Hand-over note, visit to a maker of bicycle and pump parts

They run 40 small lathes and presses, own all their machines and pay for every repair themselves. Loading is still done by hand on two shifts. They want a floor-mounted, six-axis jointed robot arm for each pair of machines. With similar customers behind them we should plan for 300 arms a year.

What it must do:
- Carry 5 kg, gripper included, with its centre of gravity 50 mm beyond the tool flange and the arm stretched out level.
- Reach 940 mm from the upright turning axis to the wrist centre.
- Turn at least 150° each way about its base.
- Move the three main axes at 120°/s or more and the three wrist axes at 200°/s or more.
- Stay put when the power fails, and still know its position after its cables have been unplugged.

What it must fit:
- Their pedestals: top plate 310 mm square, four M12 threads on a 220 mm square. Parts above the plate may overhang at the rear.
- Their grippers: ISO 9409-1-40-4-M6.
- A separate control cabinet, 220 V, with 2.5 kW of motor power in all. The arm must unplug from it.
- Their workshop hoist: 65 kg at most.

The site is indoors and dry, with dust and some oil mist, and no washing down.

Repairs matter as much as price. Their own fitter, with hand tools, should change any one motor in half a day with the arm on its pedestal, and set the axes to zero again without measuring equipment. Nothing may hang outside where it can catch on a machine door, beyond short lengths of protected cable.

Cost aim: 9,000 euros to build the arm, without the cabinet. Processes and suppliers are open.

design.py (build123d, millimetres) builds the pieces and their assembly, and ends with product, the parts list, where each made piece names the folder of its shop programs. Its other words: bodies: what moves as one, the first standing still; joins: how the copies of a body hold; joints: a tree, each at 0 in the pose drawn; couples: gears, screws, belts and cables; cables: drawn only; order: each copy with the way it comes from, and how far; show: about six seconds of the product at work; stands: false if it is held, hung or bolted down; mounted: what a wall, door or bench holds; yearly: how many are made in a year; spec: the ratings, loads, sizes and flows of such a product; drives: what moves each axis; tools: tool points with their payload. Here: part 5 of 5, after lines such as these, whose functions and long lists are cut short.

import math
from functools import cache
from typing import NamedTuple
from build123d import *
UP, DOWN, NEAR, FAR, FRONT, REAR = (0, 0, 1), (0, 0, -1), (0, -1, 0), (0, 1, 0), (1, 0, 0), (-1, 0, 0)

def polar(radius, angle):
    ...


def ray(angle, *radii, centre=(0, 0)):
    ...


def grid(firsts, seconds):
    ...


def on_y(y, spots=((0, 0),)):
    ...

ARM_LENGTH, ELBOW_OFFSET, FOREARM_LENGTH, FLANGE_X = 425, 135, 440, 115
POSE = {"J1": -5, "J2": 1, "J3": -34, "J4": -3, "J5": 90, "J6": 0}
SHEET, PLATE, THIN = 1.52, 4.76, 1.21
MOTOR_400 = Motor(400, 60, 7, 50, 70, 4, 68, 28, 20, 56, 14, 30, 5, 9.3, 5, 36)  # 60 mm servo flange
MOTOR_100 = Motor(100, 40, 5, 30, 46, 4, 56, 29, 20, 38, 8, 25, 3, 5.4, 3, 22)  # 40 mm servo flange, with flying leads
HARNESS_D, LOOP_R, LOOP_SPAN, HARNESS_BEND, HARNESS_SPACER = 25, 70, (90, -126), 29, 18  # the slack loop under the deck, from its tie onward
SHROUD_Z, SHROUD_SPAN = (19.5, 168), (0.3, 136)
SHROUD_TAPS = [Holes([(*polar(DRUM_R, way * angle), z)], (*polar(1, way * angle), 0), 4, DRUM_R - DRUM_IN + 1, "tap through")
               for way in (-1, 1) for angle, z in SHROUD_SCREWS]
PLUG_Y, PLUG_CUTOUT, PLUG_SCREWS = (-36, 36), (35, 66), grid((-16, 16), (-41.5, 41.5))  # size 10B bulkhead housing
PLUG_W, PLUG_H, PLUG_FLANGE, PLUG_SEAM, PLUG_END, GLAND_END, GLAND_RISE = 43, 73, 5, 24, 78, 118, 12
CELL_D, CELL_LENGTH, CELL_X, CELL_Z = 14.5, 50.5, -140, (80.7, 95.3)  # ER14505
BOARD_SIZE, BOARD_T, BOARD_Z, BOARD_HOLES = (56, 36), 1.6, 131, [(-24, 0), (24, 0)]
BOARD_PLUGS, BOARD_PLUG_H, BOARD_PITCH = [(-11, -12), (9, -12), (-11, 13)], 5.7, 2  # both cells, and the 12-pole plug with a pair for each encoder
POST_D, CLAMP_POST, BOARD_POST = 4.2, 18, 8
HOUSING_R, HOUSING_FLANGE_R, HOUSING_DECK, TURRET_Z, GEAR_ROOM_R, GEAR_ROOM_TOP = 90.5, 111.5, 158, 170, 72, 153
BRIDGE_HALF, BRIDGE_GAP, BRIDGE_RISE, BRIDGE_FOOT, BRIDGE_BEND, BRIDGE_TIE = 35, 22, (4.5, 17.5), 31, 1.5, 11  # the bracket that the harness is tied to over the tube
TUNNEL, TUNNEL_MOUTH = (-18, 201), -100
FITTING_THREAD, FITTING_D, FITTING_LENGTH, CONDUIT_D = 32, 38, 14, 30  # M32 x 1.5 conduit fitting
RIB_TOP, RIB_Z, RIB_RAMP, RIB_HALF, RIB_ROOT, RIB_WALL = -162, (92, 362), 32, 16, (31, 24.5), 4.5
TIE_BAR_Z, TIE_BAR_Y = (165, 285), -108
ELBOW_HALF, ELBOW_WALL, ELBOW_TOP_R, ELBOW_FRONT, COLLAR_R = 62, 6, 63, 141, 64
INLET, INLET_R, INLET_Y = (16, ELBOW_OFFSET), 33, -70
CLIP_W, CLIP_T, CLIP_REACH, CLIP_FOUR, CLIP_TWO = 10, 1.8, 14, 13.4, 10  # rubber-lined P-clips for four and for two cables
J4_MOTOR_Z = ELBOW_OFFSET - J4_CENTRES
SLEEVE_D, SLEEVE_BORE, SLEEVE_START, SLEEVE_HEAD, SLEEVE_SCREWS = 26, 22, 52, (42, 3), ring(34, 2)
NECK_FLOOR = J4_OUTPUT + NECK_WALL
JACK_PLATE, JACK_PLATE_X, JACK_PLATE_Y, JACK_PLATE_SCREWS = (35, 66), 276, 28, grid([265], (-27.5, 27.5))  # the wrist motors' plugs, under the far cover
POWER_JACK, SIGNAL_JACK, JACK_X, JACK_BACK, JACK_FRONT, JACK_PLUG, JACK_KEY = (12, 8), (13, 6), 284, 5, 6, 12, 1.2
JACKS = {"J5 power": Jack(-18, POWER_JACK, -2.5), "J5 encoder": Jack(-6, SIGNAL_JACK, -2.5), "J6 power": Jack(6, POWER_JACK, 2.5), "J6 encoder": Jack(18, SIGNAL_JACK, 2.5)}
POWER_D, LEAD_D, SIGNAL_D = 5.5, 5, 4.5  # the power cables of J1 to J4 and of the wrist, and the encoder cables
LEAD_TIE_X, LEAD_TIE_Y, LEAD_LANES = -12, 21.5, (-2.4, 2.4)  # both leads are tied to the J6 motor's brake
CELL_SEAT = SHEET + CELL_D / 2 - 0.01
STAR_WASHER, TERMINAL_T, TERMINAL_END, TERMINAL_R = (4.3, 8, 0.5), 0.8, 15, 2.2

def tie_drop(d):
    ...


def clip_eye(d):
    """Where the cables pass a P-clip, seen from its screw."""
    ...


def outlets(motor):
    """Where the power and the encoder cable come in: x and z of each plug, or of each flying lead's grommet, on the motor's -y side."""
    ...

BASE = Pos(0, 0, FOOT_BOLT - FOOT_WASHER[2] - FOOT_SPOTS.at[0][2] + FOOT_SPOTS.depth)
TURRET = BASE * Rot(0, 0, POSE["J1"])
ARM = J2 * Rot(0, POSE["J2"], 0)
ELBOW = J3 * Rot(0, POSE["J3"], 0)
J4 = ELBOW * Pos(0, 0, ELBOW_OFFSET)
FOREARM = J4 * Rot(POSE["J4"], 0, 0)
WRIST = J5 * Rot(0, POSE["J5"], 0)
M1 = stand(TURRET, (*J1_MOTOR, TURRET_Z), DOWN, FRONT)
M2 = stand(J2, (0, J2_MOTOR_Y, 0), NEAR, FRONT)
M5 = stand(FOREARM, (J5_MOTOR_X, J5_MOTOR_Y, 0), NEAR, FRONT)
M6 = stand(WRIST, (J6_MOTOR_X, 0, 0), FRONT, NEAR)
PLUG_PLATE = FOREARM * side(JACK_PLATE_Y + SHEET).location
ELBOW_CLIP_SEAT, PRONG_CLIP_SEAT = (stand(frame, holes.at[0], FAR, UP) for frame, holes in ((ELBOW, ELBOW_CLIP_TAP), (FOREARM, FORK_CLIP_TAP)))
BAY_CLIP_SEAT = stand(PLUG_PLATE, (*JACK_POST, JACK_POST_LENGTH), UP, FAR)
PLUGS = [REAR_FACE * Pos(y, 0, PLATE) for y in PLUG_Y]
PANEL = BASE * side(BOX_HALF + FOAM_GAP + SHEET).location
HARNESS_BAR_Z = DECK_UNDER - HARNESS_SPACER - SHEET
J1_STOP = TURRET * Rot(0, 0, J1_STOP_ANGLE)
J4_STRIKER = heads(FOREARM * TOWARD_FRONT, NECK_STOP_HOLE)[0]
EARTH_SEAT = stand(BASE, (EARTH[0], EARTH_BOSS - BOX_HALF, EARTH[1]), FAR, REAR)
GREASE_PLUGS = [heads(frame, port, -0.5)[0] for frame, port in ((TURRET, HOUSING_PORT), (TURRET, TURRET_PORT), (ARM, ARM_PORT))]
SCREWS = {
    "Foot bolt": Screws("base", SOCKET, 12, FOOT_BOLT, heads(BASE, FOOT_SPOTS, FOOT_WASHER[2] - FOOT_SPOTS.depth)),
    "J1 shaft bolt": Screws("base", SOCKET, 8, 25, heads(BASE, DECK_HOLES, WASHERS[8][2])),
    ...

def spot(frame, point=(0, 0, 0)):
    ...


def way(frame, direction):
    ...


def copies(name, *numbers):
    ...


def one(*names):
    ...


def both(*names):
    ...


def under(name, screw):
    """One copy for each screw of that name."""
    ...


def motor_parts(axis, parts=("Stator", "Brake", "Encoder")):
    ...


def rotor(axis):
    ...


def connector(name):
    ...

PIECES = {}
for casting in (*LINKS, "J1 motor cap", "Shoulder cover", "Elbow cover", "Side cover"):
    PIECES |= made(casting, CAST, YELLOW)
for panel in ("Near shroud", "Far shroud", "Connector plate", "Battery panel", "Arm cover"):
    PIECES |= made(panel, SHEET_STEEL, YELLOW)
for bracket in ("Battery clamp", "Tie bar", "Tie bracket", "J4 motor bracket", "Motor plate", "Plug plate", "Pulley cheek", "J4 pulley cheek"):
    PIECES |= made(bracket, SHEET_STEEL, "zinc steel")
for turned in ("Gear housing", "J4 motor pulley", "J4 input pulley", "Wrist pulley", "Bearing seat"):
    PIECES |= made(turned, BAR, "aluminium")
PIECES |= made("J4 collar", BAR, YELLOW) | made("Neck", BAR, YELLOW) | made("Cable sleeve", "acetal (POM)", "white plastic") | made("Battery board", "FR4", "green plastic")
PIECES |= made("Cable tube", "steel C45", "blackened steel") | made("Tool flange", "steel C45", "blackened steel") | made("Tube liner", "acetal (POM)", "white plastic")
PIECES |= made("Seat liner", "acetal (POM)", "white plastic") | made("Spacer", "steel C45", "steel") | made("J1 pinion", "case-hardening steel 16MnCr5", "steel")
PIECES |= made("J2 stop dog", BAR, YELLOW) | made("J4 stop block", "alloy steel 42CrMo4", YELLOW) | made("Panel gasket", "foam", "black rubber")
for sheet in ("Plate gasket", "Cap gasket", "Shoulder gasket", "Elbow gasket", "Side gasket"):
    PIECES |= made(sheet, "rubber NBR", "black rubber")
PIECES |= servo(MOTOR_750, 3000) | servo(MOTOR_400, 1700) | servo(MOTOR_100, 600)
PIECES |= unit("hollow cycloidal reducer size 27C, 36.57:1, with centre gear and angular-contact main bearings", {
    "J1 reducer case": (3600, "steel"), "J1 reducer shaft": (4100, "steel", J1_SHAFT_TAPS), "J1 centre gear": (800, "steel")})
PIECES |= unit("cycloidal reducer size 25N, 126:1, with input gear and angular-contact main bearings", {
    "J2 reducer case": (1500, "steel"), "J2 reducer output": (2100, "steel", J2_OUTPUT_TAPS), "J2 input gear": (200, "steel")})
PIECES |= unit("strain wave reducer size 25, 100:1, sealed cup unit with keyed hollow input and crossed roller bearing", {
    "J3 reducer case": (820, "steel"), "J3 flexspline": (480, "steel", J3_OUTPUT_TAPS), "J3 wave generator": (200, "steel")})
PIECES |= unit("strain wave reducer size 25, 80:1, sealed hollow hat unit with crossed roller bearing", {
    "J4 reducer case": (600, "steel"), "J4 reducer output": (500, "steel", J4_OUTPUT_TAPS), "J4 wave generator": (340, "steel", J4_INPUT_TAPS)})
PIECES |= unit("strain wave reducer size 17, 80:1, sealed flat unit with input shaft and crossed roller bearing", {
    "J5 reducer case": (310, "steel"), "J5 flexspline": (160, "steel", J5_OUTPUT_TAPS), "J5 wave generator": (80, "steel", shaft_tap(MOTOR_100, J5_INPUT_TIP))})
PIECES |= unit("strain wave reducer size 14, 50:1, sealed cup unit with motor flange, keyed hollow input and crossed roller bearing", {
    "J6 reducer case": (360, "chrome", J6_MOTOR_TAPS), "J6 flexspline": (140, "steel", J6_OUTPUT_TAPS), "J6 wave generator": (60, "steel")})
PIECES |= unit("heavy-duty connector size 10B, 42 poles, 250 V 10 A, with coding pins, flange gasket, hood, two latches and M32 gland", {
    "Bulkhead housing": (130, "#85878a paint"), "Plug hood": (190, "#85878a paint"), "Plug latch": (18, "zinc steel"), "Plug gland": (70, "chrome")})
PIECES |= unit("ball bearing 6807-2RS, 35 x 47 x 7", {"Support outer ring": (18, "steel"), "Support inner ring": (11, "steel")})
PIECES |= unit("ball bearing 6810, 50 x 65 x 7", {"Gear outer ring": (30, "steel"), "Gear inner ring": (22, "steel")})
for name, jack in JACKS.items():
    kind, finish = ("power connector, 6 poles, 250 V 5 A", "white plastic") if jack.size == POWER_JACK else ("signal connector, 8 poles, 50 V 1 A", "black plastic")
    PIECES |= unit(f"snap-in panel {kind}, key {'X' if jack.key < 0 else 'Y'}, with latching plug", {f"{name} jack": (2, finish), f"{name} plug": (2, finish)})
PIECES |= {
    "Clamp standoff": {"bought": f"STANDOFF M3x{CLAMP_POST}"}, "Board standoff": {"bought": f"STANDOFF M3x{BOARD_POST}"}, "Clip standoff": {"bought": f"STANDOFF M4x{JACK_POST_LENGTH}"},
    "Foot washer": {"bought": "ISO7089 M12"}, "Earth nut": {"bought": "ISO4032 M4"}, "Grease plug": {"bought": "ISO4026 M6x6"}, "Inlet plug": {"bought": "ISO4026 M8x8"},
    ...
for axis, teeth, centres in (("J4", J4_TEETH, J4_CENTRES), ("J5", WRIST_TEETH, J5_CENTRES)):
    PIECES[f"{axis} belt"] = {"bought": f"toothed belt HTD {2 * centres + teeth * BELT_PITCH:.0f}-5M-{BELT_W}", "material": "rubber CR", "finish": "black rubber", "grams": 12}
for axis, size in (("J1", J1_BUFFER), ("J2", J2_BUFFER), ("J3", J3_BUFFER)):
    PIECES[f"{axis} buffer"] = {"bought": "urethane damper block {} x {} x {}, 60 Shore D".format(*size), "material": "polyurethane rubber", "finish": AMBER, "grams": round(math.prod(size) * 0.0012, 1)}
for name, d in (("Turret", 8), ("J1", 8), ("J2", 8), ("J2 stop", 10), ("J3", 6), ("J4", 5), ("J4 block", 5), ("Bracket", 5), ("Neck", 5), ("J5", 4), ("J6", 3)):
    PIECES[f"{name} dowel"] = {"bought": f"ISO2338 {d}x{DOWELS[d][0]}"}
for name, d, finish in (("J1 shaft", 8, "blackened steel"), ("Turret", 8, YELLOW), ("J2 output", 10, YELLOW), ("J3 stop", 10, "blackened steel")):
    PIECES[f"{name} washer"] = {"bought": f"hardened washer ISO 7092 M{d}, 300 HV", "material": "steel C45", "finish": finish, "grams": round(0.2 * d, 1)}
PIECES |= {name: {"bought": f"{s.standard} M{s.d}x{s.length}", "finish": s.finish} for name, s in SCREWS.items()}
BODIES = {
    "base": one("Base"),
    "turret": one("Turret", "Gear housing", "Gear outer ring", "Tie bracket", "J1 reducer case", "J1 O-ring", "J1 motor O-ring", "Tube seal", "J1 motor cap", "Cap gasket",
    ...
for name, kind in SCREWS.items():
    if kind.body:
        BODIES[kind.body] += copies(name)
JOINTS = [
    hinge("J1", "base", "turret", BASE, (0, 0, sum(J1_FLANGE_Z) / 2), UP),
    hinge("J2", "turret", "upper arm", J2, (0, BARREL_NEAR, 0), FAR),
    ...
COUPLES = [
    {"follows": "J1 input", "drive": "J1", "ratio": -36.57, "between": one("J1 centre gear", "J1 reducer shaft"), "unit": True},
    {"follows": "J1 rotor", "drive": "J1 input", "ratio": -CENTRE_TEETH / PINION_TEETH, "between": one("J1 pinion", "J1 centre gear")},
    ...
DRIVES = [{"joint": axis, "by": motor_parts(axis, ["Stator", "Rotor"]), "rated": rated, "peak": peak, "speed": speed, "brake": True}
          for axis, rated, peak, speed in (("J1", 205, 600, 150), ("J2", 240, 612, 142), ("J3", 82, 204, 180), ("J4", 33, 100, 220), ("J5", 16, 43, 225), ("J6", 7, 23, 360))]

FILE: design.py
def put(names, frame=None, direction=None, travel=60):
    return {"put": list(names), **({"from": way(frame, direction), "travel": travel} if frame is not None else {})}


def drive_in(name, *numbers):
    """The step for screws that all point one way."""
    kind = SCREWS[name]
    return put(copies(name, *numbers), kind.places[numbers[0] - 1 if numbers else 0], UP, kind.length + 30)


def group(name, steps, frame, direction, travel):
    return [{"group": name, "steps": steps}, put([f"@{name}"], frame, direction, travel)]


def whole_motor(axis):
    return motor_parts(axis) + rotor(axis)


def laid_on(name, screw):
    """The step for the washers of one kind of screw."""
    return put(under(name, screw), SCREWS[screw].places[0], UP, 50)


ORDER = [
    put(one("Base")), put(one("Inlet plug"), BASE, NEAR), put(one("Deck O-ring"), BASE, UP, 110),
    *group("J1 gearing", [
        put(one("Gear housing")), put(both("Turret dowel"), BASE, UP), put(one("Tube seal"), BASE, UP),
        put(one("J1 O-ring"), BASE, DOWN), put(one("Grease plug"), GREASE_PLUGS[0], UP),
        # The bearing is pressed on by its inner ring, with a split plate under the centre gear's rim as the anvil.
        *group("J1 reducer", [put(one("J1 centre gear", "J1 reducer case", "J1 reducer shaft")), put(one("Gear inner ring", "Gear outer ring"), BASE, UP),
                              put(one("J1 dowel"), BASE, DOWN)], BASE, DOWN, 80),
        drive_in("J1 case bolt"),
        put(one("Tie bracket"), BASE, UP), drive_in("Tie bracket screw"), put(one("J1 motor O-ring"), BASE, UP),
        put(one("Turret"), BASE, UP, 160), put(under("Turret washer", "Turret bolt"), BASE, UP, 190), drive_in("Turret bolt"), drive_in("Turret under bolt"),
        *[put(copies("J1 buffer", k), J1_STOP, FRONT) for k in (1, 2)]], BASE, UP, 130),
    laid_on("J1 shaft washer", "J1 shaft bolt"), drive_in("J1 shaft bolt"), put(one("Tube O-ring"), BASE, DOWN, 80), put(one("Cable tube"), BASE, DOWN, 190), drive_in("Tube screw"),
    put(one("Tube liner"), BASE, DOWN, 190), drive_in("Liner screw"),
    put(both("Harness bar spacer"), BASE, DOWN), put(copies("Tie bar", 3), BASE, DOWN), drive_in("Harness bar screw"),
    # The harness is pulled up the tube, and tied under the deck and, through the motor's well, on the turret.
    *[{"put": copies("Harness tie", k), "in_place": "tied"} for k in (1, 2)],
    put(one("Near shroud"), BASE, (*polar(1, -sum(SHROUD_SPAN) / 2), 0), 120), put(one("Far shroud"), BASE, (*polar(1, sum(SHROUD_SPAN) / 2), 0), 120),
    *[drive_in("Shroud screw", k) for k in range(1, len(SHROUD_TAPS) + 1)],
    laid_on("Foot washer", "Foot bolt"), drive_in("Foot bolt"),
    *group("J1 motor", [put(whole_motor("J1")), put(one("J1 pinion"), M1, UP), put(one("Pinion washer"), M1, UP), drive_in("Pinion screw")], BASE, UP, 150),
    drive_in("J1 motor screw"),
    put(one("J2 seal"), TURRET, FAR), put(copies("Grease plug", 2), GREASE_PLUGS[1], UP), put(both("J2 buffer"), TURRET, NEAR, 90),
    *group("J2 gearing", [put(one("J2 reducer case", "J2 reducer output")), put(one("J2 O-ring"), TURRET, FAR), put(one("J2 end cap"), TURRET, NEAR), put(one("J2 dowel"), TURRET, NEAR)], TURRET, NEAR, 160),
    drive_in("J2 case bolt"),
    *group("J2 motor", [put(whole_motor("J2")), put(one("J2 input gear"), M2, UP), put(one("Bonded seal"), M2, UP), drive_in("J2 input screw")], TURRET, FAR, 170),
    drive_in("J2 motor screw"), put(one("Conduit fitting"), TURRET, NEAR),
    *group("upper arm", [put(one("Upper arm")), put(both("Tie bar"), ARM, FAR), drive_in("Tie bar screw"), put(one("J3 stop washer", "Port O-ring") + both("J2 stop dowel"), ARM, FAR),
                         put(one("J2 stop dog"), ARM, FAR), drive_in("J2 stop screw"), drive_in("J3 stop screw"), put(copies("Grease plug", 3), ARM, NEAR)], ARM, NEAR, 120),
    laid_on("J2 output washer", "J2 output bolt"), drive_in("J2 output bolt"),
    # The conduit is drawn through the arm and tied, and the hand holes are closed.
    *[{"put": copies("Cable tie", k), "in_place": "tied"} for k in (1, 2)], put(both("Arm cover"), ARM, FAR), drive_in("Arm cover screw"),
    *group("elbow", [
        put(one("Elbow")), put(both("J3 buffer"), ELBOW, NEAR), put(one("J3 O-ring"), ELBOW, NEAR),
        # The dowel of each strain wave unit is pressed in while the unit is loose, with the rim of its output held in a collet.
        *group("J3 gearing", [put(one("J3 flexspline", "J3 reducer case", "J3 wave generator")), put(one("J3 dowel"), ELBOW, NEAR)], ELBOW, NEAR, 60), drive_in("J3 case bolt"),
        *group("J4 gearing", [put(one("J4 reducer output", "J4 reducer case", "J4 wave generator")), put(one("J4 dowel"), J4, FRONT),
                              put(one("J4 input pulley"), J4, REAR), drive_in("J4 input screw")], J4, FRONT, 100),
        put(one("J4 collar"), J4, FRONT), drive_in("Collar screw"), put(one("J4 block dowel"), J4, FRONT), put(one("J4 stop block"), J4, FRONT), drive_in("J4 block screw"),
        put(both("Bracket dowel"), ELBOW, FAR, 130), put(whole_motor("J3"), ELBOW, FAR, 150), drive_in("J3 motor screw"),
        *group("J4 motor", [put(one("J4 motor bracket")), put(whole_motor("J4"), J4, REAR), drive_in("J4 motor screw"), put(one("J4 motor pulley"), J4, FRONT),
                            put(one("J4 pulley cheek"), J4, FRONT), drive_in("J4 pulley screw")], ELBOW, FAR, 130),
        {"put": one("J4 belt"), "in_place": "threaded"},  # the endless belt is slipped over both pulleys while the bracket is slack
        drive_in("Bracket screw"), put(copies("Conduit fitting", 2), ELBOW, NEAR), drive_in("Blanking screw")], ELBOW, FAR, 80),
    drive_in("J3 output bolt"), drive_in("J3 top bolt"),
    *group("forearm", [
        put(one("Neck")), put(one("J4 stop pin"), J4_STRIKER, UP), put(one("J4 buffer"), J4_STRIKER, UP), put(one("Neck dowel"), J4, FRONT),
        put(one("Cable sleeve"), J4, FRONT, 200), drive_in("Sleeve screw"), put(one("Forearm"), J4, FRONT), drive_in("Neck screw")], J4, FRONT, 150),
    put(copies("J4 output bolt"), J4, FRONT, 340), put(under("Access plug", "J4 output bolt"), J4, FRONT, 170),
    *group("wrist", [put(one("Wrist body")), put(one("Support outer ring", "Support inner ring"), WRIST, FAR)], FOREARM, FRONT, 130),
    *group("J5 gearing", [put(one("J5 flexspline", "J5 reducer case", "J5 wave generator")), put(one("J5 dowel"), FOREARM, FAR)], FOREARM, NEAR, 60),
    drive_in("J5 case bolt"), put(copies("J5 output bolt"), FOREARM, FAR, 110), put(one("Bearing seat"), FOREARM, FAR), drive_in("Seat screw"),
    put(one("Seat liner", "Zero plug"), FOREARM, FAR),
    # The J6 motor's leads are tied to it; they go ahead of it, and out through the seat's liner.
    *group("J6 drive", [put(whole_motor("J6")), put(copies("Shaft key", 2), M6, FRONT, 40),
                        *group("J6 gearing", [put(one("J6 flexspline", "J6 reducer case", "J6 wave generator")), put(one("J6 dowel"), M6, UP)], M6, UP, 60),
                        drive_in("J6 motor screw"), {"put": one("Lead tie"), "in_place": "tied"}], WRIST, FRONT, 140),
    drive_in("J6 case bolt"), put(one("Tool flange"), WRIST, FRONT), drive_in("Tool flange screw"),
    *group("J5 motor", [put(whole_motor("J5")), put(one("Motor plate"), M5, UP), drive_in("J5 motor screw"), put(one("Spacer"), M5, UP), put(one("Shaft key"), M5, FRONT, 40)], M5, UP, 130),
    drive_in("Motor plate screw"), put(both("Wrist pulley"), M5, UP), put(one("J5 belt"), M5, UP), put(both("Pulley cheek"), M5, UP), drive_in("Pulley screw"),
    # The wrist's cables are pulled through the sleeve, clipped and plugged; then the covers are closed.
    *group("plug plate", [put(one("Plug plate")), put(one("Clip standoff"), PLUG_PLATE, DOWN),
                          *[put(connector(name), PLUG_PLATE, DOWN) for name in JACKS]], FOREARM, FAR, 70),
    drive_in("Plug plate screw"), put(copies("Harness clip", 2), FOREARM, NEAR, 80), put(copies("Forearm clip screw", 1), FOREARM, NEAR, 80),
    put(one("Lead clip"), FOREARM, FAR), drive_in("Forearm clip screw", 2),
    {"put": one("Harness clip"), "path": [[length * v for v in way(ELBOW, move)] for move, length in ((FAR, 60), (DOWN, 10), (FAR, 70))]}, put(one("Elbow clip screw"), ELBOW, FAR, 130),
    put(one("Cap gasket"), BASE, UP, 120), put(one("J1 motor cap"), BASE, UP, 120), put(copies("Cap screw"), BASE, UP, 120),
    put(one("Shoulder gasket"), TURRET, FAR, 130), put(one("Shoulder cover"), TURRET, FAR, 130), drive_in("Shoulder cover screw"),
    put(one("Elbow gasket"), ELBOW, FAR), put(one("Elbow cover"), ELBOW, FAR), drive_in("Elbow cover screw"),
    put(copies("Side gasket", 1), FOREARM, NEAR), put(copies("Side cover", 1), FOREARM, NEAR), drive_in("Side cover screw", 1, 2, 3, 4, 5),
    put(copies("Side gasket", 2), FOREARM, FAR), put(copies("Side cover", 2), FOREARM, FAR), drive_in("Side cover screw", 6, 7, 8, 9, 10),
    drive_in("Earth screw"), *[put(one(f"Earth {part}"), BASE, FAR, 20) for part in ("washer", "terminal", "nut")],
    put(one("Plate gasket"), BASE, REAR), put(one("Connector plate"), BASE, REAR), drive_in("Rear plate screw"),
    # The hoods are plugged on last; here they come with their housings
    *[put(copies("Bulkhead housing", k) + copies("Plug hood", k) + copies("Plug gland", k) + copies("Plug latch", 2 * k - 1, 2 * k), BASE, REAR) for k in (1, 2)], drive_in("Bulkhead screw"),
    put(one("Panel gasket"), BASE, FAR),
    *group("battery panel", [
        put(one("Battery panel")), put(both("Clamp standoff", "Board standoff"), PANEL, DOWN), *[put(copies("Encoder cell", k), PANEL, UP) for k in (1, 2)],
        put(one("Cell pad"), PANEL, UP), put(one("Battery clamp"), PANEL, UP), drive_in("Cell clamp screw"), put(one("Battery board"), PANEL, UP), drive_in("Board screw")], BASE, FAR, 90),
    drive_in("Panel screw"),
]

JOINS = [[a, b, "press"] for a, b in (
    *[(dowel, f"{seat}-1") for name, seat in (("Turret", "Gear housing"), ("J2 stop", "Upper arm"), ("Bracket", "Elbow")) for dowel in both(f"{name} dowel")],
    ("Seat liner-1", "Bearing seat-1"), ("Tube seal-1", "Gear housing-1"), ("Gear inner ring-1", "J1 centre gear-1"),
    ("J1 dowel-1", "J1 reducer shaft-1"), ("J2 dowel-1", "J2 reducer output-1"), ("J3 dowel-1", "J3 flexspline-1"), ("J4 dowel-1", "J4 reducer output-1"),
    ("J5 dowel-1", "J5 flexspline-1"), ("J6 dowel-1", "J6 flexspline-1"), ("Neck dowel-1", "Neck-1"), ("J4 block dowel-1", "J4 collar-1"),
    ("J4 stop pin-1", "Neck-1"), ("J2 seal-1", "Turret-1"), ("J2 end cap-1", "J2 reducer output-1"), ("Support outer ring-1", "Wrist body-1"),
    *[(plug, "Forearm-1") for plug in under("Access plug", "J4 output bolt") + one("Zero plug")],
    *[(post, "Battery panel-1") for post in both("Clamp standoff", "Board standoff")], ("Clip standoff-1", "Plug plate-1"))]
JOINS += [[buffer, f"{seat}-1", "glue"] for axis, seat in (("J1", "Gear housing"), ("J2", "Turret"), ("J3", "Elbow")) for buffer in both(f"{axis} buffer")]
JOINS += [["Gear outer ring-1", "Gear housing-1", "glue"]]  # oil-proof retaining compound keeps the slid-in ring from creeping in its aluminium seat
JOINS += [["J4 buffer-1", "J4 stop pin-1", "glue"], ["Cell pad-1", "Battery clamp-1", "glue"], *[[f"{name} jack-1", "Plug plate-1", "snap"] for name in JACKS]]
JOINS += [[tie, bar, "tie"] for tie, bar in zip(both("Cable tie", "Harness tie") + one("Lead tie"), copies("Tie bar", 1, 2, 3) + one("Tie bracket") + motor_parts("J6", ["Brake"]))]


def stations(body, frame, *stops):
    return [(body, Vector(spot(frame, point)), Vector(way(frame, direction))) for point, direction in stops]


def carried(across, route):
    """A direction across the harness at each station, carried round the bends without twist."""
    before, directions = route[0][2], []
    for _, _, direction in route:
        across, before = across - (before + direction) * (across.dot(direction) / (1 + before.dot(direction))), direction
        directions.append(across)
    return directions


def in_lane(route, lane, start):
    """One cable's way along the harness."""
    return [(body, point + across * lane[0] + direction.cross(across) * lane[1], direction) for (body, point, direction), across in zip(route, carried(start, route))]


def clockwise(centre, radius, z, angles):
    return [((*ray(angle, radius, centre=centre)[0], z), (*polar(1, angle - 90), 0)) for angle in angles]


def winding(centre, angles, radii, levels):
    """Stations round an axis along Y, from the first angle, radius and level to the last."""
    turn, count = angles[1] - angles[0], math.ceil((angles[1] - angles[0]) / 45)
    slope = (levels[1] - levels[0]) / (math.radians(turn) * radii[0])
    steps = [[a + (b - a) * k / count for a, b in (angles, radii, levels)] for k in range(count)]
    return [(on_y(y, ray(angle, radius, centre=centre))[0], on_y(slope, ray(angle + 90, 1))[0]) for angle, radius, y in steps]


def cable(name, d, finish, route):
    return {"name": name, "d": d, "finish": finish, "through": [[body, [round(v, 2) for v in point], [round(v, 4) for v in direction]] for body, point, direction in route]}


# Between its two ties the harness has 500 mm to take J1's twist, and between their clips the wrist's cables have 500 mm for J4's: under 360 degrees a metre.
# J6's leads have 690 mm between their clip and their tie, wound two and a half times round J5 like a clock spring: J5's whole range closes the coil from R 34 to R 27.
LOOP_Z = HARNESS_BAR_Z - tie_drop(HARNESS_D)
TO_TURRET = stations("base", BASE, ((-112, 0, 82), (0.8, 0, -0.6)), ((-86, 0, 48), (0.4, 0.2, -0.9)), ((-67, 24, 25), (0.5, 0.85, -0.15)),
                     *clockwise((0, 0), LOOP_R, LOOP_Z, (135, *range(LOOP_SPAN[0], LOOP_SPAN[1] - 1, -54))),
                     *clockwise(polar(LOOP_R - HARNESS_BEND, LOOP_SPAN[1]), HARNESS_BEND, LOOP_Z, (LOOP_SPAN[1] - 67, LOOP_SPAN[1] - 135)), ((0, 0, LOOP_Z + HARNESS_BEND), UP)
                     ) + stations("turret", TURRET, ((0, 0, TURRET_Z + BRIDGE_TIE), UP))
CONDUIT = [
    *stations("turret", TURRET, ((TUNNEL[0], TUNNEL_MOUTH - 5, TUNNEL[1]), NEAR), ((-11, -155, 220), (0.28, -0.62, 0.73)), ((24, -163, 284), (0.5, 0.16, 0.85))),
    *stations("upper arm", ARM, ((0, -141, RIB_Z[0]), (0.03, 0.25, 1)), *[((0, TIE_BAR_Y - tie_drop(CONDUIT_D), z), UP) for z in TIE_BAR_Z],
              ((0, -140.5, RIB_Z[1]), (-0.05, -0.2, 1)), ((-31, -156, ARM_LENGTH + 20), (-0.45, -0.05, 0.9))),
    *stations("elbow", ELBOW, ((9, -134, 119), (0.3, 0.68, 0.67)), ((INLET[0], INLET_Y - 5, INLET[1]), FAR))]
TO_ELBOW = [*TO_TURRET, *stations("turret", TURRET, ((-9, -27, 208), (-0.33, -0.93, 0.08)), ((TUNNEL[0], -72, TUNNEL[1]), NEAR)), *CONDUIT,
            *stations("elbow", ELBOW, ((INLET[0], ELBOW_WALL - ELBOW_HALF - 4, INLET[1]), FAR))]
TO_FOREARM = [*TO_ELBOW, *stations("elbow", ELBOW_CLIP_SEAT, (clip_eye(CLIP_FOUR), NEAR)),
              *stations("elbow", ELBOW, ((-42, -22, 154), (0, 0.55, 0.83)), ((-18, -8, 175), (1, 0.2, 0.15)), ((24, 2, 177), (1, 0.3, -0.1)), ((46, 23, 164), (0, 0.7, -0.7)),
                        ((24, 41, 146), (-1, 0.1, -0.25)), ((2, 21, 138), (0, -1, -0.2)), ((24, 0, ELBOW_OFFSET), FRONT), ((SLEEVE_START, 0, ELBOW_OFFSET), FRONT)),
              *stations("forearm", FOREARM, ((NECK_FLOOR + 6, 0, 0), FRONT)), *stations("forearm", BAY_CLIP_SEAT, (clip_eye(CLIP_FOUR), NEAR))]
TO_JACK = [[((JACK_X, JACK_PLATE_Y - JACK_BACK, jack.z), FAR)] for jack in JACKS.values()]

# For each motor: its share of the harness, its body and frame, then the lane and the last stretch of its power cable and of its encoder cable.
BRANCHES = {
    "J1": (TO_TURRET, "turret", TURRET,
           (polar(9.7, 45), [((-13, 27, 202), (-0.5, 0.85, 0.1)), ((-44, 48, 196), (-1, 0.05, 0.05)), ((-73, 46.5, 226), UP), ((-73, 46.5, 259), UP)]),
           (polar(9.7, 135), [((-17, 10, 203), (-0.2, 0.95, 0.05)), ((-21, 28, 200), (-0.45, 0.9, -0.1)), ((-41, 44, 201), (-1, 0.1, 0.3)), ((-59, 46.5, 230), UP), ((-59, 46.5, 284.5), UP)])),
    "J2": (TO_TURRET, "turret", TURRET,
           (polar(9.7, -45), [((22, 25, 216), (0.3, 0.3, 0.9)), ((36, 52, 238), (0.35, 0.93, 0.05)), ((48, 101, 238.5), FAR)]),
           (polar(9.7, -135), [((19, 9, 202), (0.5, 0.75, 0.45)), ((31, 26, 220), (0.3, 0.35, 0.9)), ((44, 51, 237), (0.35, 0.93, 0.1)), ((62, 126.5, 238.5), FAR)])),
    "J3": (TO_ELBOW, "elbow", ELBOW,
           (polar(8.2, 0), [((10, 4, 120), (-0.05, 1, -0.1)), ((7, 44, 96), (0, 0.2, -1)), ((7, 48, MOTOR_400.outlet), DOWN)]),
           (polar(8.2, 90), [((2, 4, 118), (-0.15, 1, -0.1)), ((-7, 40, 96), (0, 0.15, -1)), ((-7, 42, 58), DOWN), ((-7, 65.5, MOTOR_400.outlet - 4), FAR)])),
    "J4": (TO_ELBOW, "elbow", ELBOW,
           (polar(8.2, 180), [((-21, 7, J4_MOTOR_Z + MOTOR_400.outlet), DOWN)]),
           (polar(8.2, 270), [((-8, -18, 126), (-0.9, 0.4, 0)), ((-43, -7, J4_MOTOR_Z + MOTOR_400.outlet), DOWN)])),
    "J5": (TO_FOREARM, "forearm", FOREARM, (polar(4.1, 45), TO_JACK[0]), (polar(4.1, 135), TO_JACK[1])),
    "J6": (TO_FOREARM, "forearm", FOREARM, (polar(4.1, 225), TO_JACK[2]), (polar(4.1, 315), TO_JACK[3])),
}
FROM_PLUG = [stations("forearm", FOREARM, ((JACK_X, JACK_PLATE_Y + SHEET + JACK_FRONT + JACK_PLUG, jack.z), FAR)) for jack in JACKS.values()]
COIL_R, COIL_Y, COIL_START, LEAD_BEND, LEAD_OFF_AXIS = 32, (52, 66), 200 + POSE["J5"], 16.5, 7
COIL_EYE = (LEAD_OFF_AXIS - LEAD_BEND, LEAD_BEND)  # the coil's last half turn runs round this point to the axis, and then dives into the liner
COIL_END = math.degrees(math.atan2(*COIL_EYE[::-1]))
TO_WRIST = [*stations("forearm", FOREARM, ((318, 67, 16), (1, -0.1, 0.15))), *stations("forearm", PRONG_CLIP_SEAT, (clip_eye(CLIP_TWO), FAR)),
            *stations("forearm", WRIST, *winding((0, 0), (COIL_START, COIL_END + 3 * 360), (COIL_R, math.hypot(*COIL_EYE) + LEAD_BEND), COIL_Y),
                      *winding(COIL_EYE, (COIL_END, 270), (LEAD_BEND, LEAD_BEND), (COIL_Y[1], COIL_Y[1])),
                      *clockwise((COIL_EYE[0], COIL_Y[1] - LEAD_BEND), LEAD_BEND, 0, (90, 45, 0))),
            *stations("wrist", WRIST, *clockwise((LEAD_TIE_X, LEAD_TIE_Y + LEAD_OFF_AXIS - LEAD_TIE_X), LEAD_OFF_AXIS - LEAD_TIE_X, 0, (0, -45, -90)))]
LEAD_START = carried(Vector(way(WRIST, UP)), TO_WRIST[::-1])[-1]
LEAD_TAILS = ([((-33, 21.5, -2), (-1, 0, 0.1)), ((-51, 15, 14.5), (0, -0.4, 0.9)), ((-36.5, 5.5, 29.5), (1, -0.2, 0.05))], [((-32, 17, 13), (-0.75, -0.4, 0.55))])
# The flying leads of the two wrist motors, from their plugs.
LEADS = {
    "J5": [FROM_PLUG[k] + stations("forearm", FOREARM, over) + stations("forearm", M5, ((x, -MOTOR_100.outlet - 2.4, z), UP))
           for k, over, (x, z) in zip((0, 1), (((307, 61.5, -21), (1, -0.55, -0.2)), ((307, 66, -15), (1, 0, -0.45))), outlets(MOTOR_100))],
    "J6": [FROM_PLUG[k] + in_lane(TO_WRIST, (lane, 0), LEAD_START) + stations("wrist", WRIST, *over) + stations("wrist", M6, ((x, -MOTOR_100.outlet - 2.4, z), last))
           for k, lane, over, last, (x, z) in zip((2, 3), LEAD_LANES, LEAD_TAILS, ((-0.3, 0.6, 0.7), (1, 0.1, -0.2)), outlets(MOTOR_100))],
}
INSERT = -12  # the contacts' back, under a bulkhead housing's flange

# Electrics. The drives, the 24 V supply and the stop circuit stand in the controller's cabinet; its stop button drops the drives' contactor and the brakes.
# Rails:  220 V AC, three phases and earth from each axis' own servo drive, through the near plug (10 A a contact).
#         24 V DC, 2.2 A in all, from the cabinet's brake relays through the near plug; the brakes close without it.
#         5 V DC, 0.1 A an encoder, from each drive with its RS-485 pair, through the far plug.
#         3.6 V, 0.3 mA, from two cells through the diodes of the battery board; a pair from its 12-pole plug is crimped in with each encoder's battery pair behind the far plug,
#         so the turn counts are kept with the trunks unplugged. These pairs have a service loop: the panel comes 150 mm off the box while a cell is changed.
# Motors: J1, J2  750 W, 4 A rated, 12 A peak, brake 0.45 A: drives 1 and 2, power cable 4 x 0.75 + 2 x 0.25 mm2 on two contacts a phase.
#         J3, J4  400 W, 2.6 A rated, 7.8 A peak, brake 0.35 A: drives 3 and 4, the same cable.
#         J5, J6  100 W, 1.1 A rated, 3.3 A peak, brake 0.3 A: drives 5 and 6, power cable 4 x 0.5 + 2 x 0.25 mm2 to the plug plate in the forearm, and their own leads from there.
#         There three phases, earth and the brake take a 6-pole power connector; the encoder's three pairs and its screen take 7 poles of a signal connector.
#         Each encoder has a screened cable of 3 pairs: 5 V and data from its drive's encoder input, and the battery's.
# Earth:  from the near plug to the stud in the base, and by a core of each power cable to its motor's frame and so to the link that carries it.
CABLES = [cable("corrugated conduit", CONDUIT_D, "black rubber", CONDUIT)]  # drawn smooth
LANE_START, PAIR_D = carried(Vector(FAR), TO_TURRET[::-1])[-1], 2
for k, (axis, (route, body, frame, *ends)) in enumerate(BRANCHES.items()):
    kinds = (("power and brake", LEAD_D if axis in LEADS else POWER_D, "orange plastic", PLUGS[1]), ("encoder", SIGNAL_D, "green plastic", PLUGS[0]))
    contact = (*grid((-5, 5), (-10, 0, 10))[k], INSERT)
    for (kind, d, finish, plug), (lane, last) in zip(kinds, ends):
        CABLES.append(cable(f"{axis} {kind}", d, finish, stations("base", plug, (contact, DOWN)) + in_lane(route, lane, LANE_START) + stations(body, frame, *last)))
    for (kind, d, finish, _), lead in zip(kinds, LEADS.get(axis, [])):
        CABLES.append(cable(f"{axis} {kind} lead", d, finish, lead))
    x, z = CELL_X + BOARD_PLUGS[2][0] + (2 * k + 0.5) * BOARD_PITCH, BOARD_Z + BOARD_PLUGS[2][1]
    CABLES.append(cable(f"{axis} battery pair", PAIR_D, "red plastic", stations("base", PANEL, ((x, z, BOARD_POST + BOARD_T + BOARD_PLUG_H), UP))
                        + stations("base", BASE, ((x, -12, z), NEAR), ((x, -24, z - 12), DOWN), ((x, -12, z - 24), FAR), ((x - 3, 12, z - 24), (-0.3, 1, -0.1))) + stations("base", PLUGS[0], (contact, UP))))
for end, finish in ((-1, "red plastic"), (1, "black plastic")):
    for (x, z), cell, out in zip(BOARD_PLUGS, CELL_Z, (-1, 1)):
        pole, plug = CELL_X + out * end * -CELL_LENGTH / 2, (CELL_X + x + 1 + end, BOARD_Z + z, BOARD_POST + BOARD_T + BOARD_PLUG_H)
        CABLES.append(cable("cell lead", 1.2, finish, stations("base", PANEL, ((pole, cell, CELL_SEAT), (-out * end, 0, 0)), ((pole - 7.5 * out * end, cell + 2, 17), UP),
                                                               ((pole, cell + 8, 24), (out * end, 0.6, 0)), ((plug[0], plug[1] - 8, 24.5), (0, 1, 0)), (plug, DOWN))))
CABLES += [
    cable("earth", 2.5, "yellow plastic", stations("base", PLUGS[1], ((0, 24, INSERT), DOWN)) + stations("base", EARTH_SEAT, ((TERMINAL_END, 0, STAR_WASHER[2] + TERMINAL_R), REAR))),
    *[cable(name, d, "black rubber", stations("base", plug, ((0, GLAND_RISE, GLAND_END), UP))
            + stations("base", BASE, ((-402, y - 8, 56), (-0.7, -0.12, -1)), ((-498, y - 34, d / 2 - BASE.position.Z), (-1, -0.3, 0))))
      for name, d, plug, y in (("power trunk to the cabinet", 22, PLUGS[1], PLUG_Y[0]), ("encoder trunk to the cabinet", 19, PLUGS[0], PLUG_Y[1]))],
]

product = {
    "name": "Six-axis industrial arm, 5 kg",
    "yearly": 300,
    "pieces": PIECES,
    "bodies": BODIES,
    "joins": JOINS,
    "joints": JOINTS,
    "couples": COUPLES,
    "drives": DRIVES,
    "tools": [{"on": "Tool flange-1", "at": spot(WRIST, (FLANGE_X + 50, 0, 0)), "payload_kg": 5}],
    "cables": CABLES,
    "order": ORDER,
    "show": [
        {"move": {"J1": -55, "J2": 45, "J3": 40, "J5": -52}, "seconds": 1.4},
        {"move": {"J6": 90}, "seconds": 0.5},
        {"move": {"J2": 10, "J3": 15, "J5": -20}, "seconds": 0.8},
        {"move": {"J1": 75, "J4": 95, "J5": -45, "J6": -270}, "seconds": 1.5},
        {"move": {"J2": 50, "J3": 25, "J4": 0, "J5": -42}, "seconds": 1},
        {"move": {"J1": 0, "J2": 0, "J3": 0, "J5": 0, "J6": 0}, "seconds": 1.3},
    ],
    "stands": False,
    "mounted": one("Base") + copies("Foot bolt"),
    "spec": {"grams": 52000, "volts": 220, "watts": 2500, "mates": [["Tool flange-1", "PCD 40"], ["Base-1", "holes 220"]]},
}
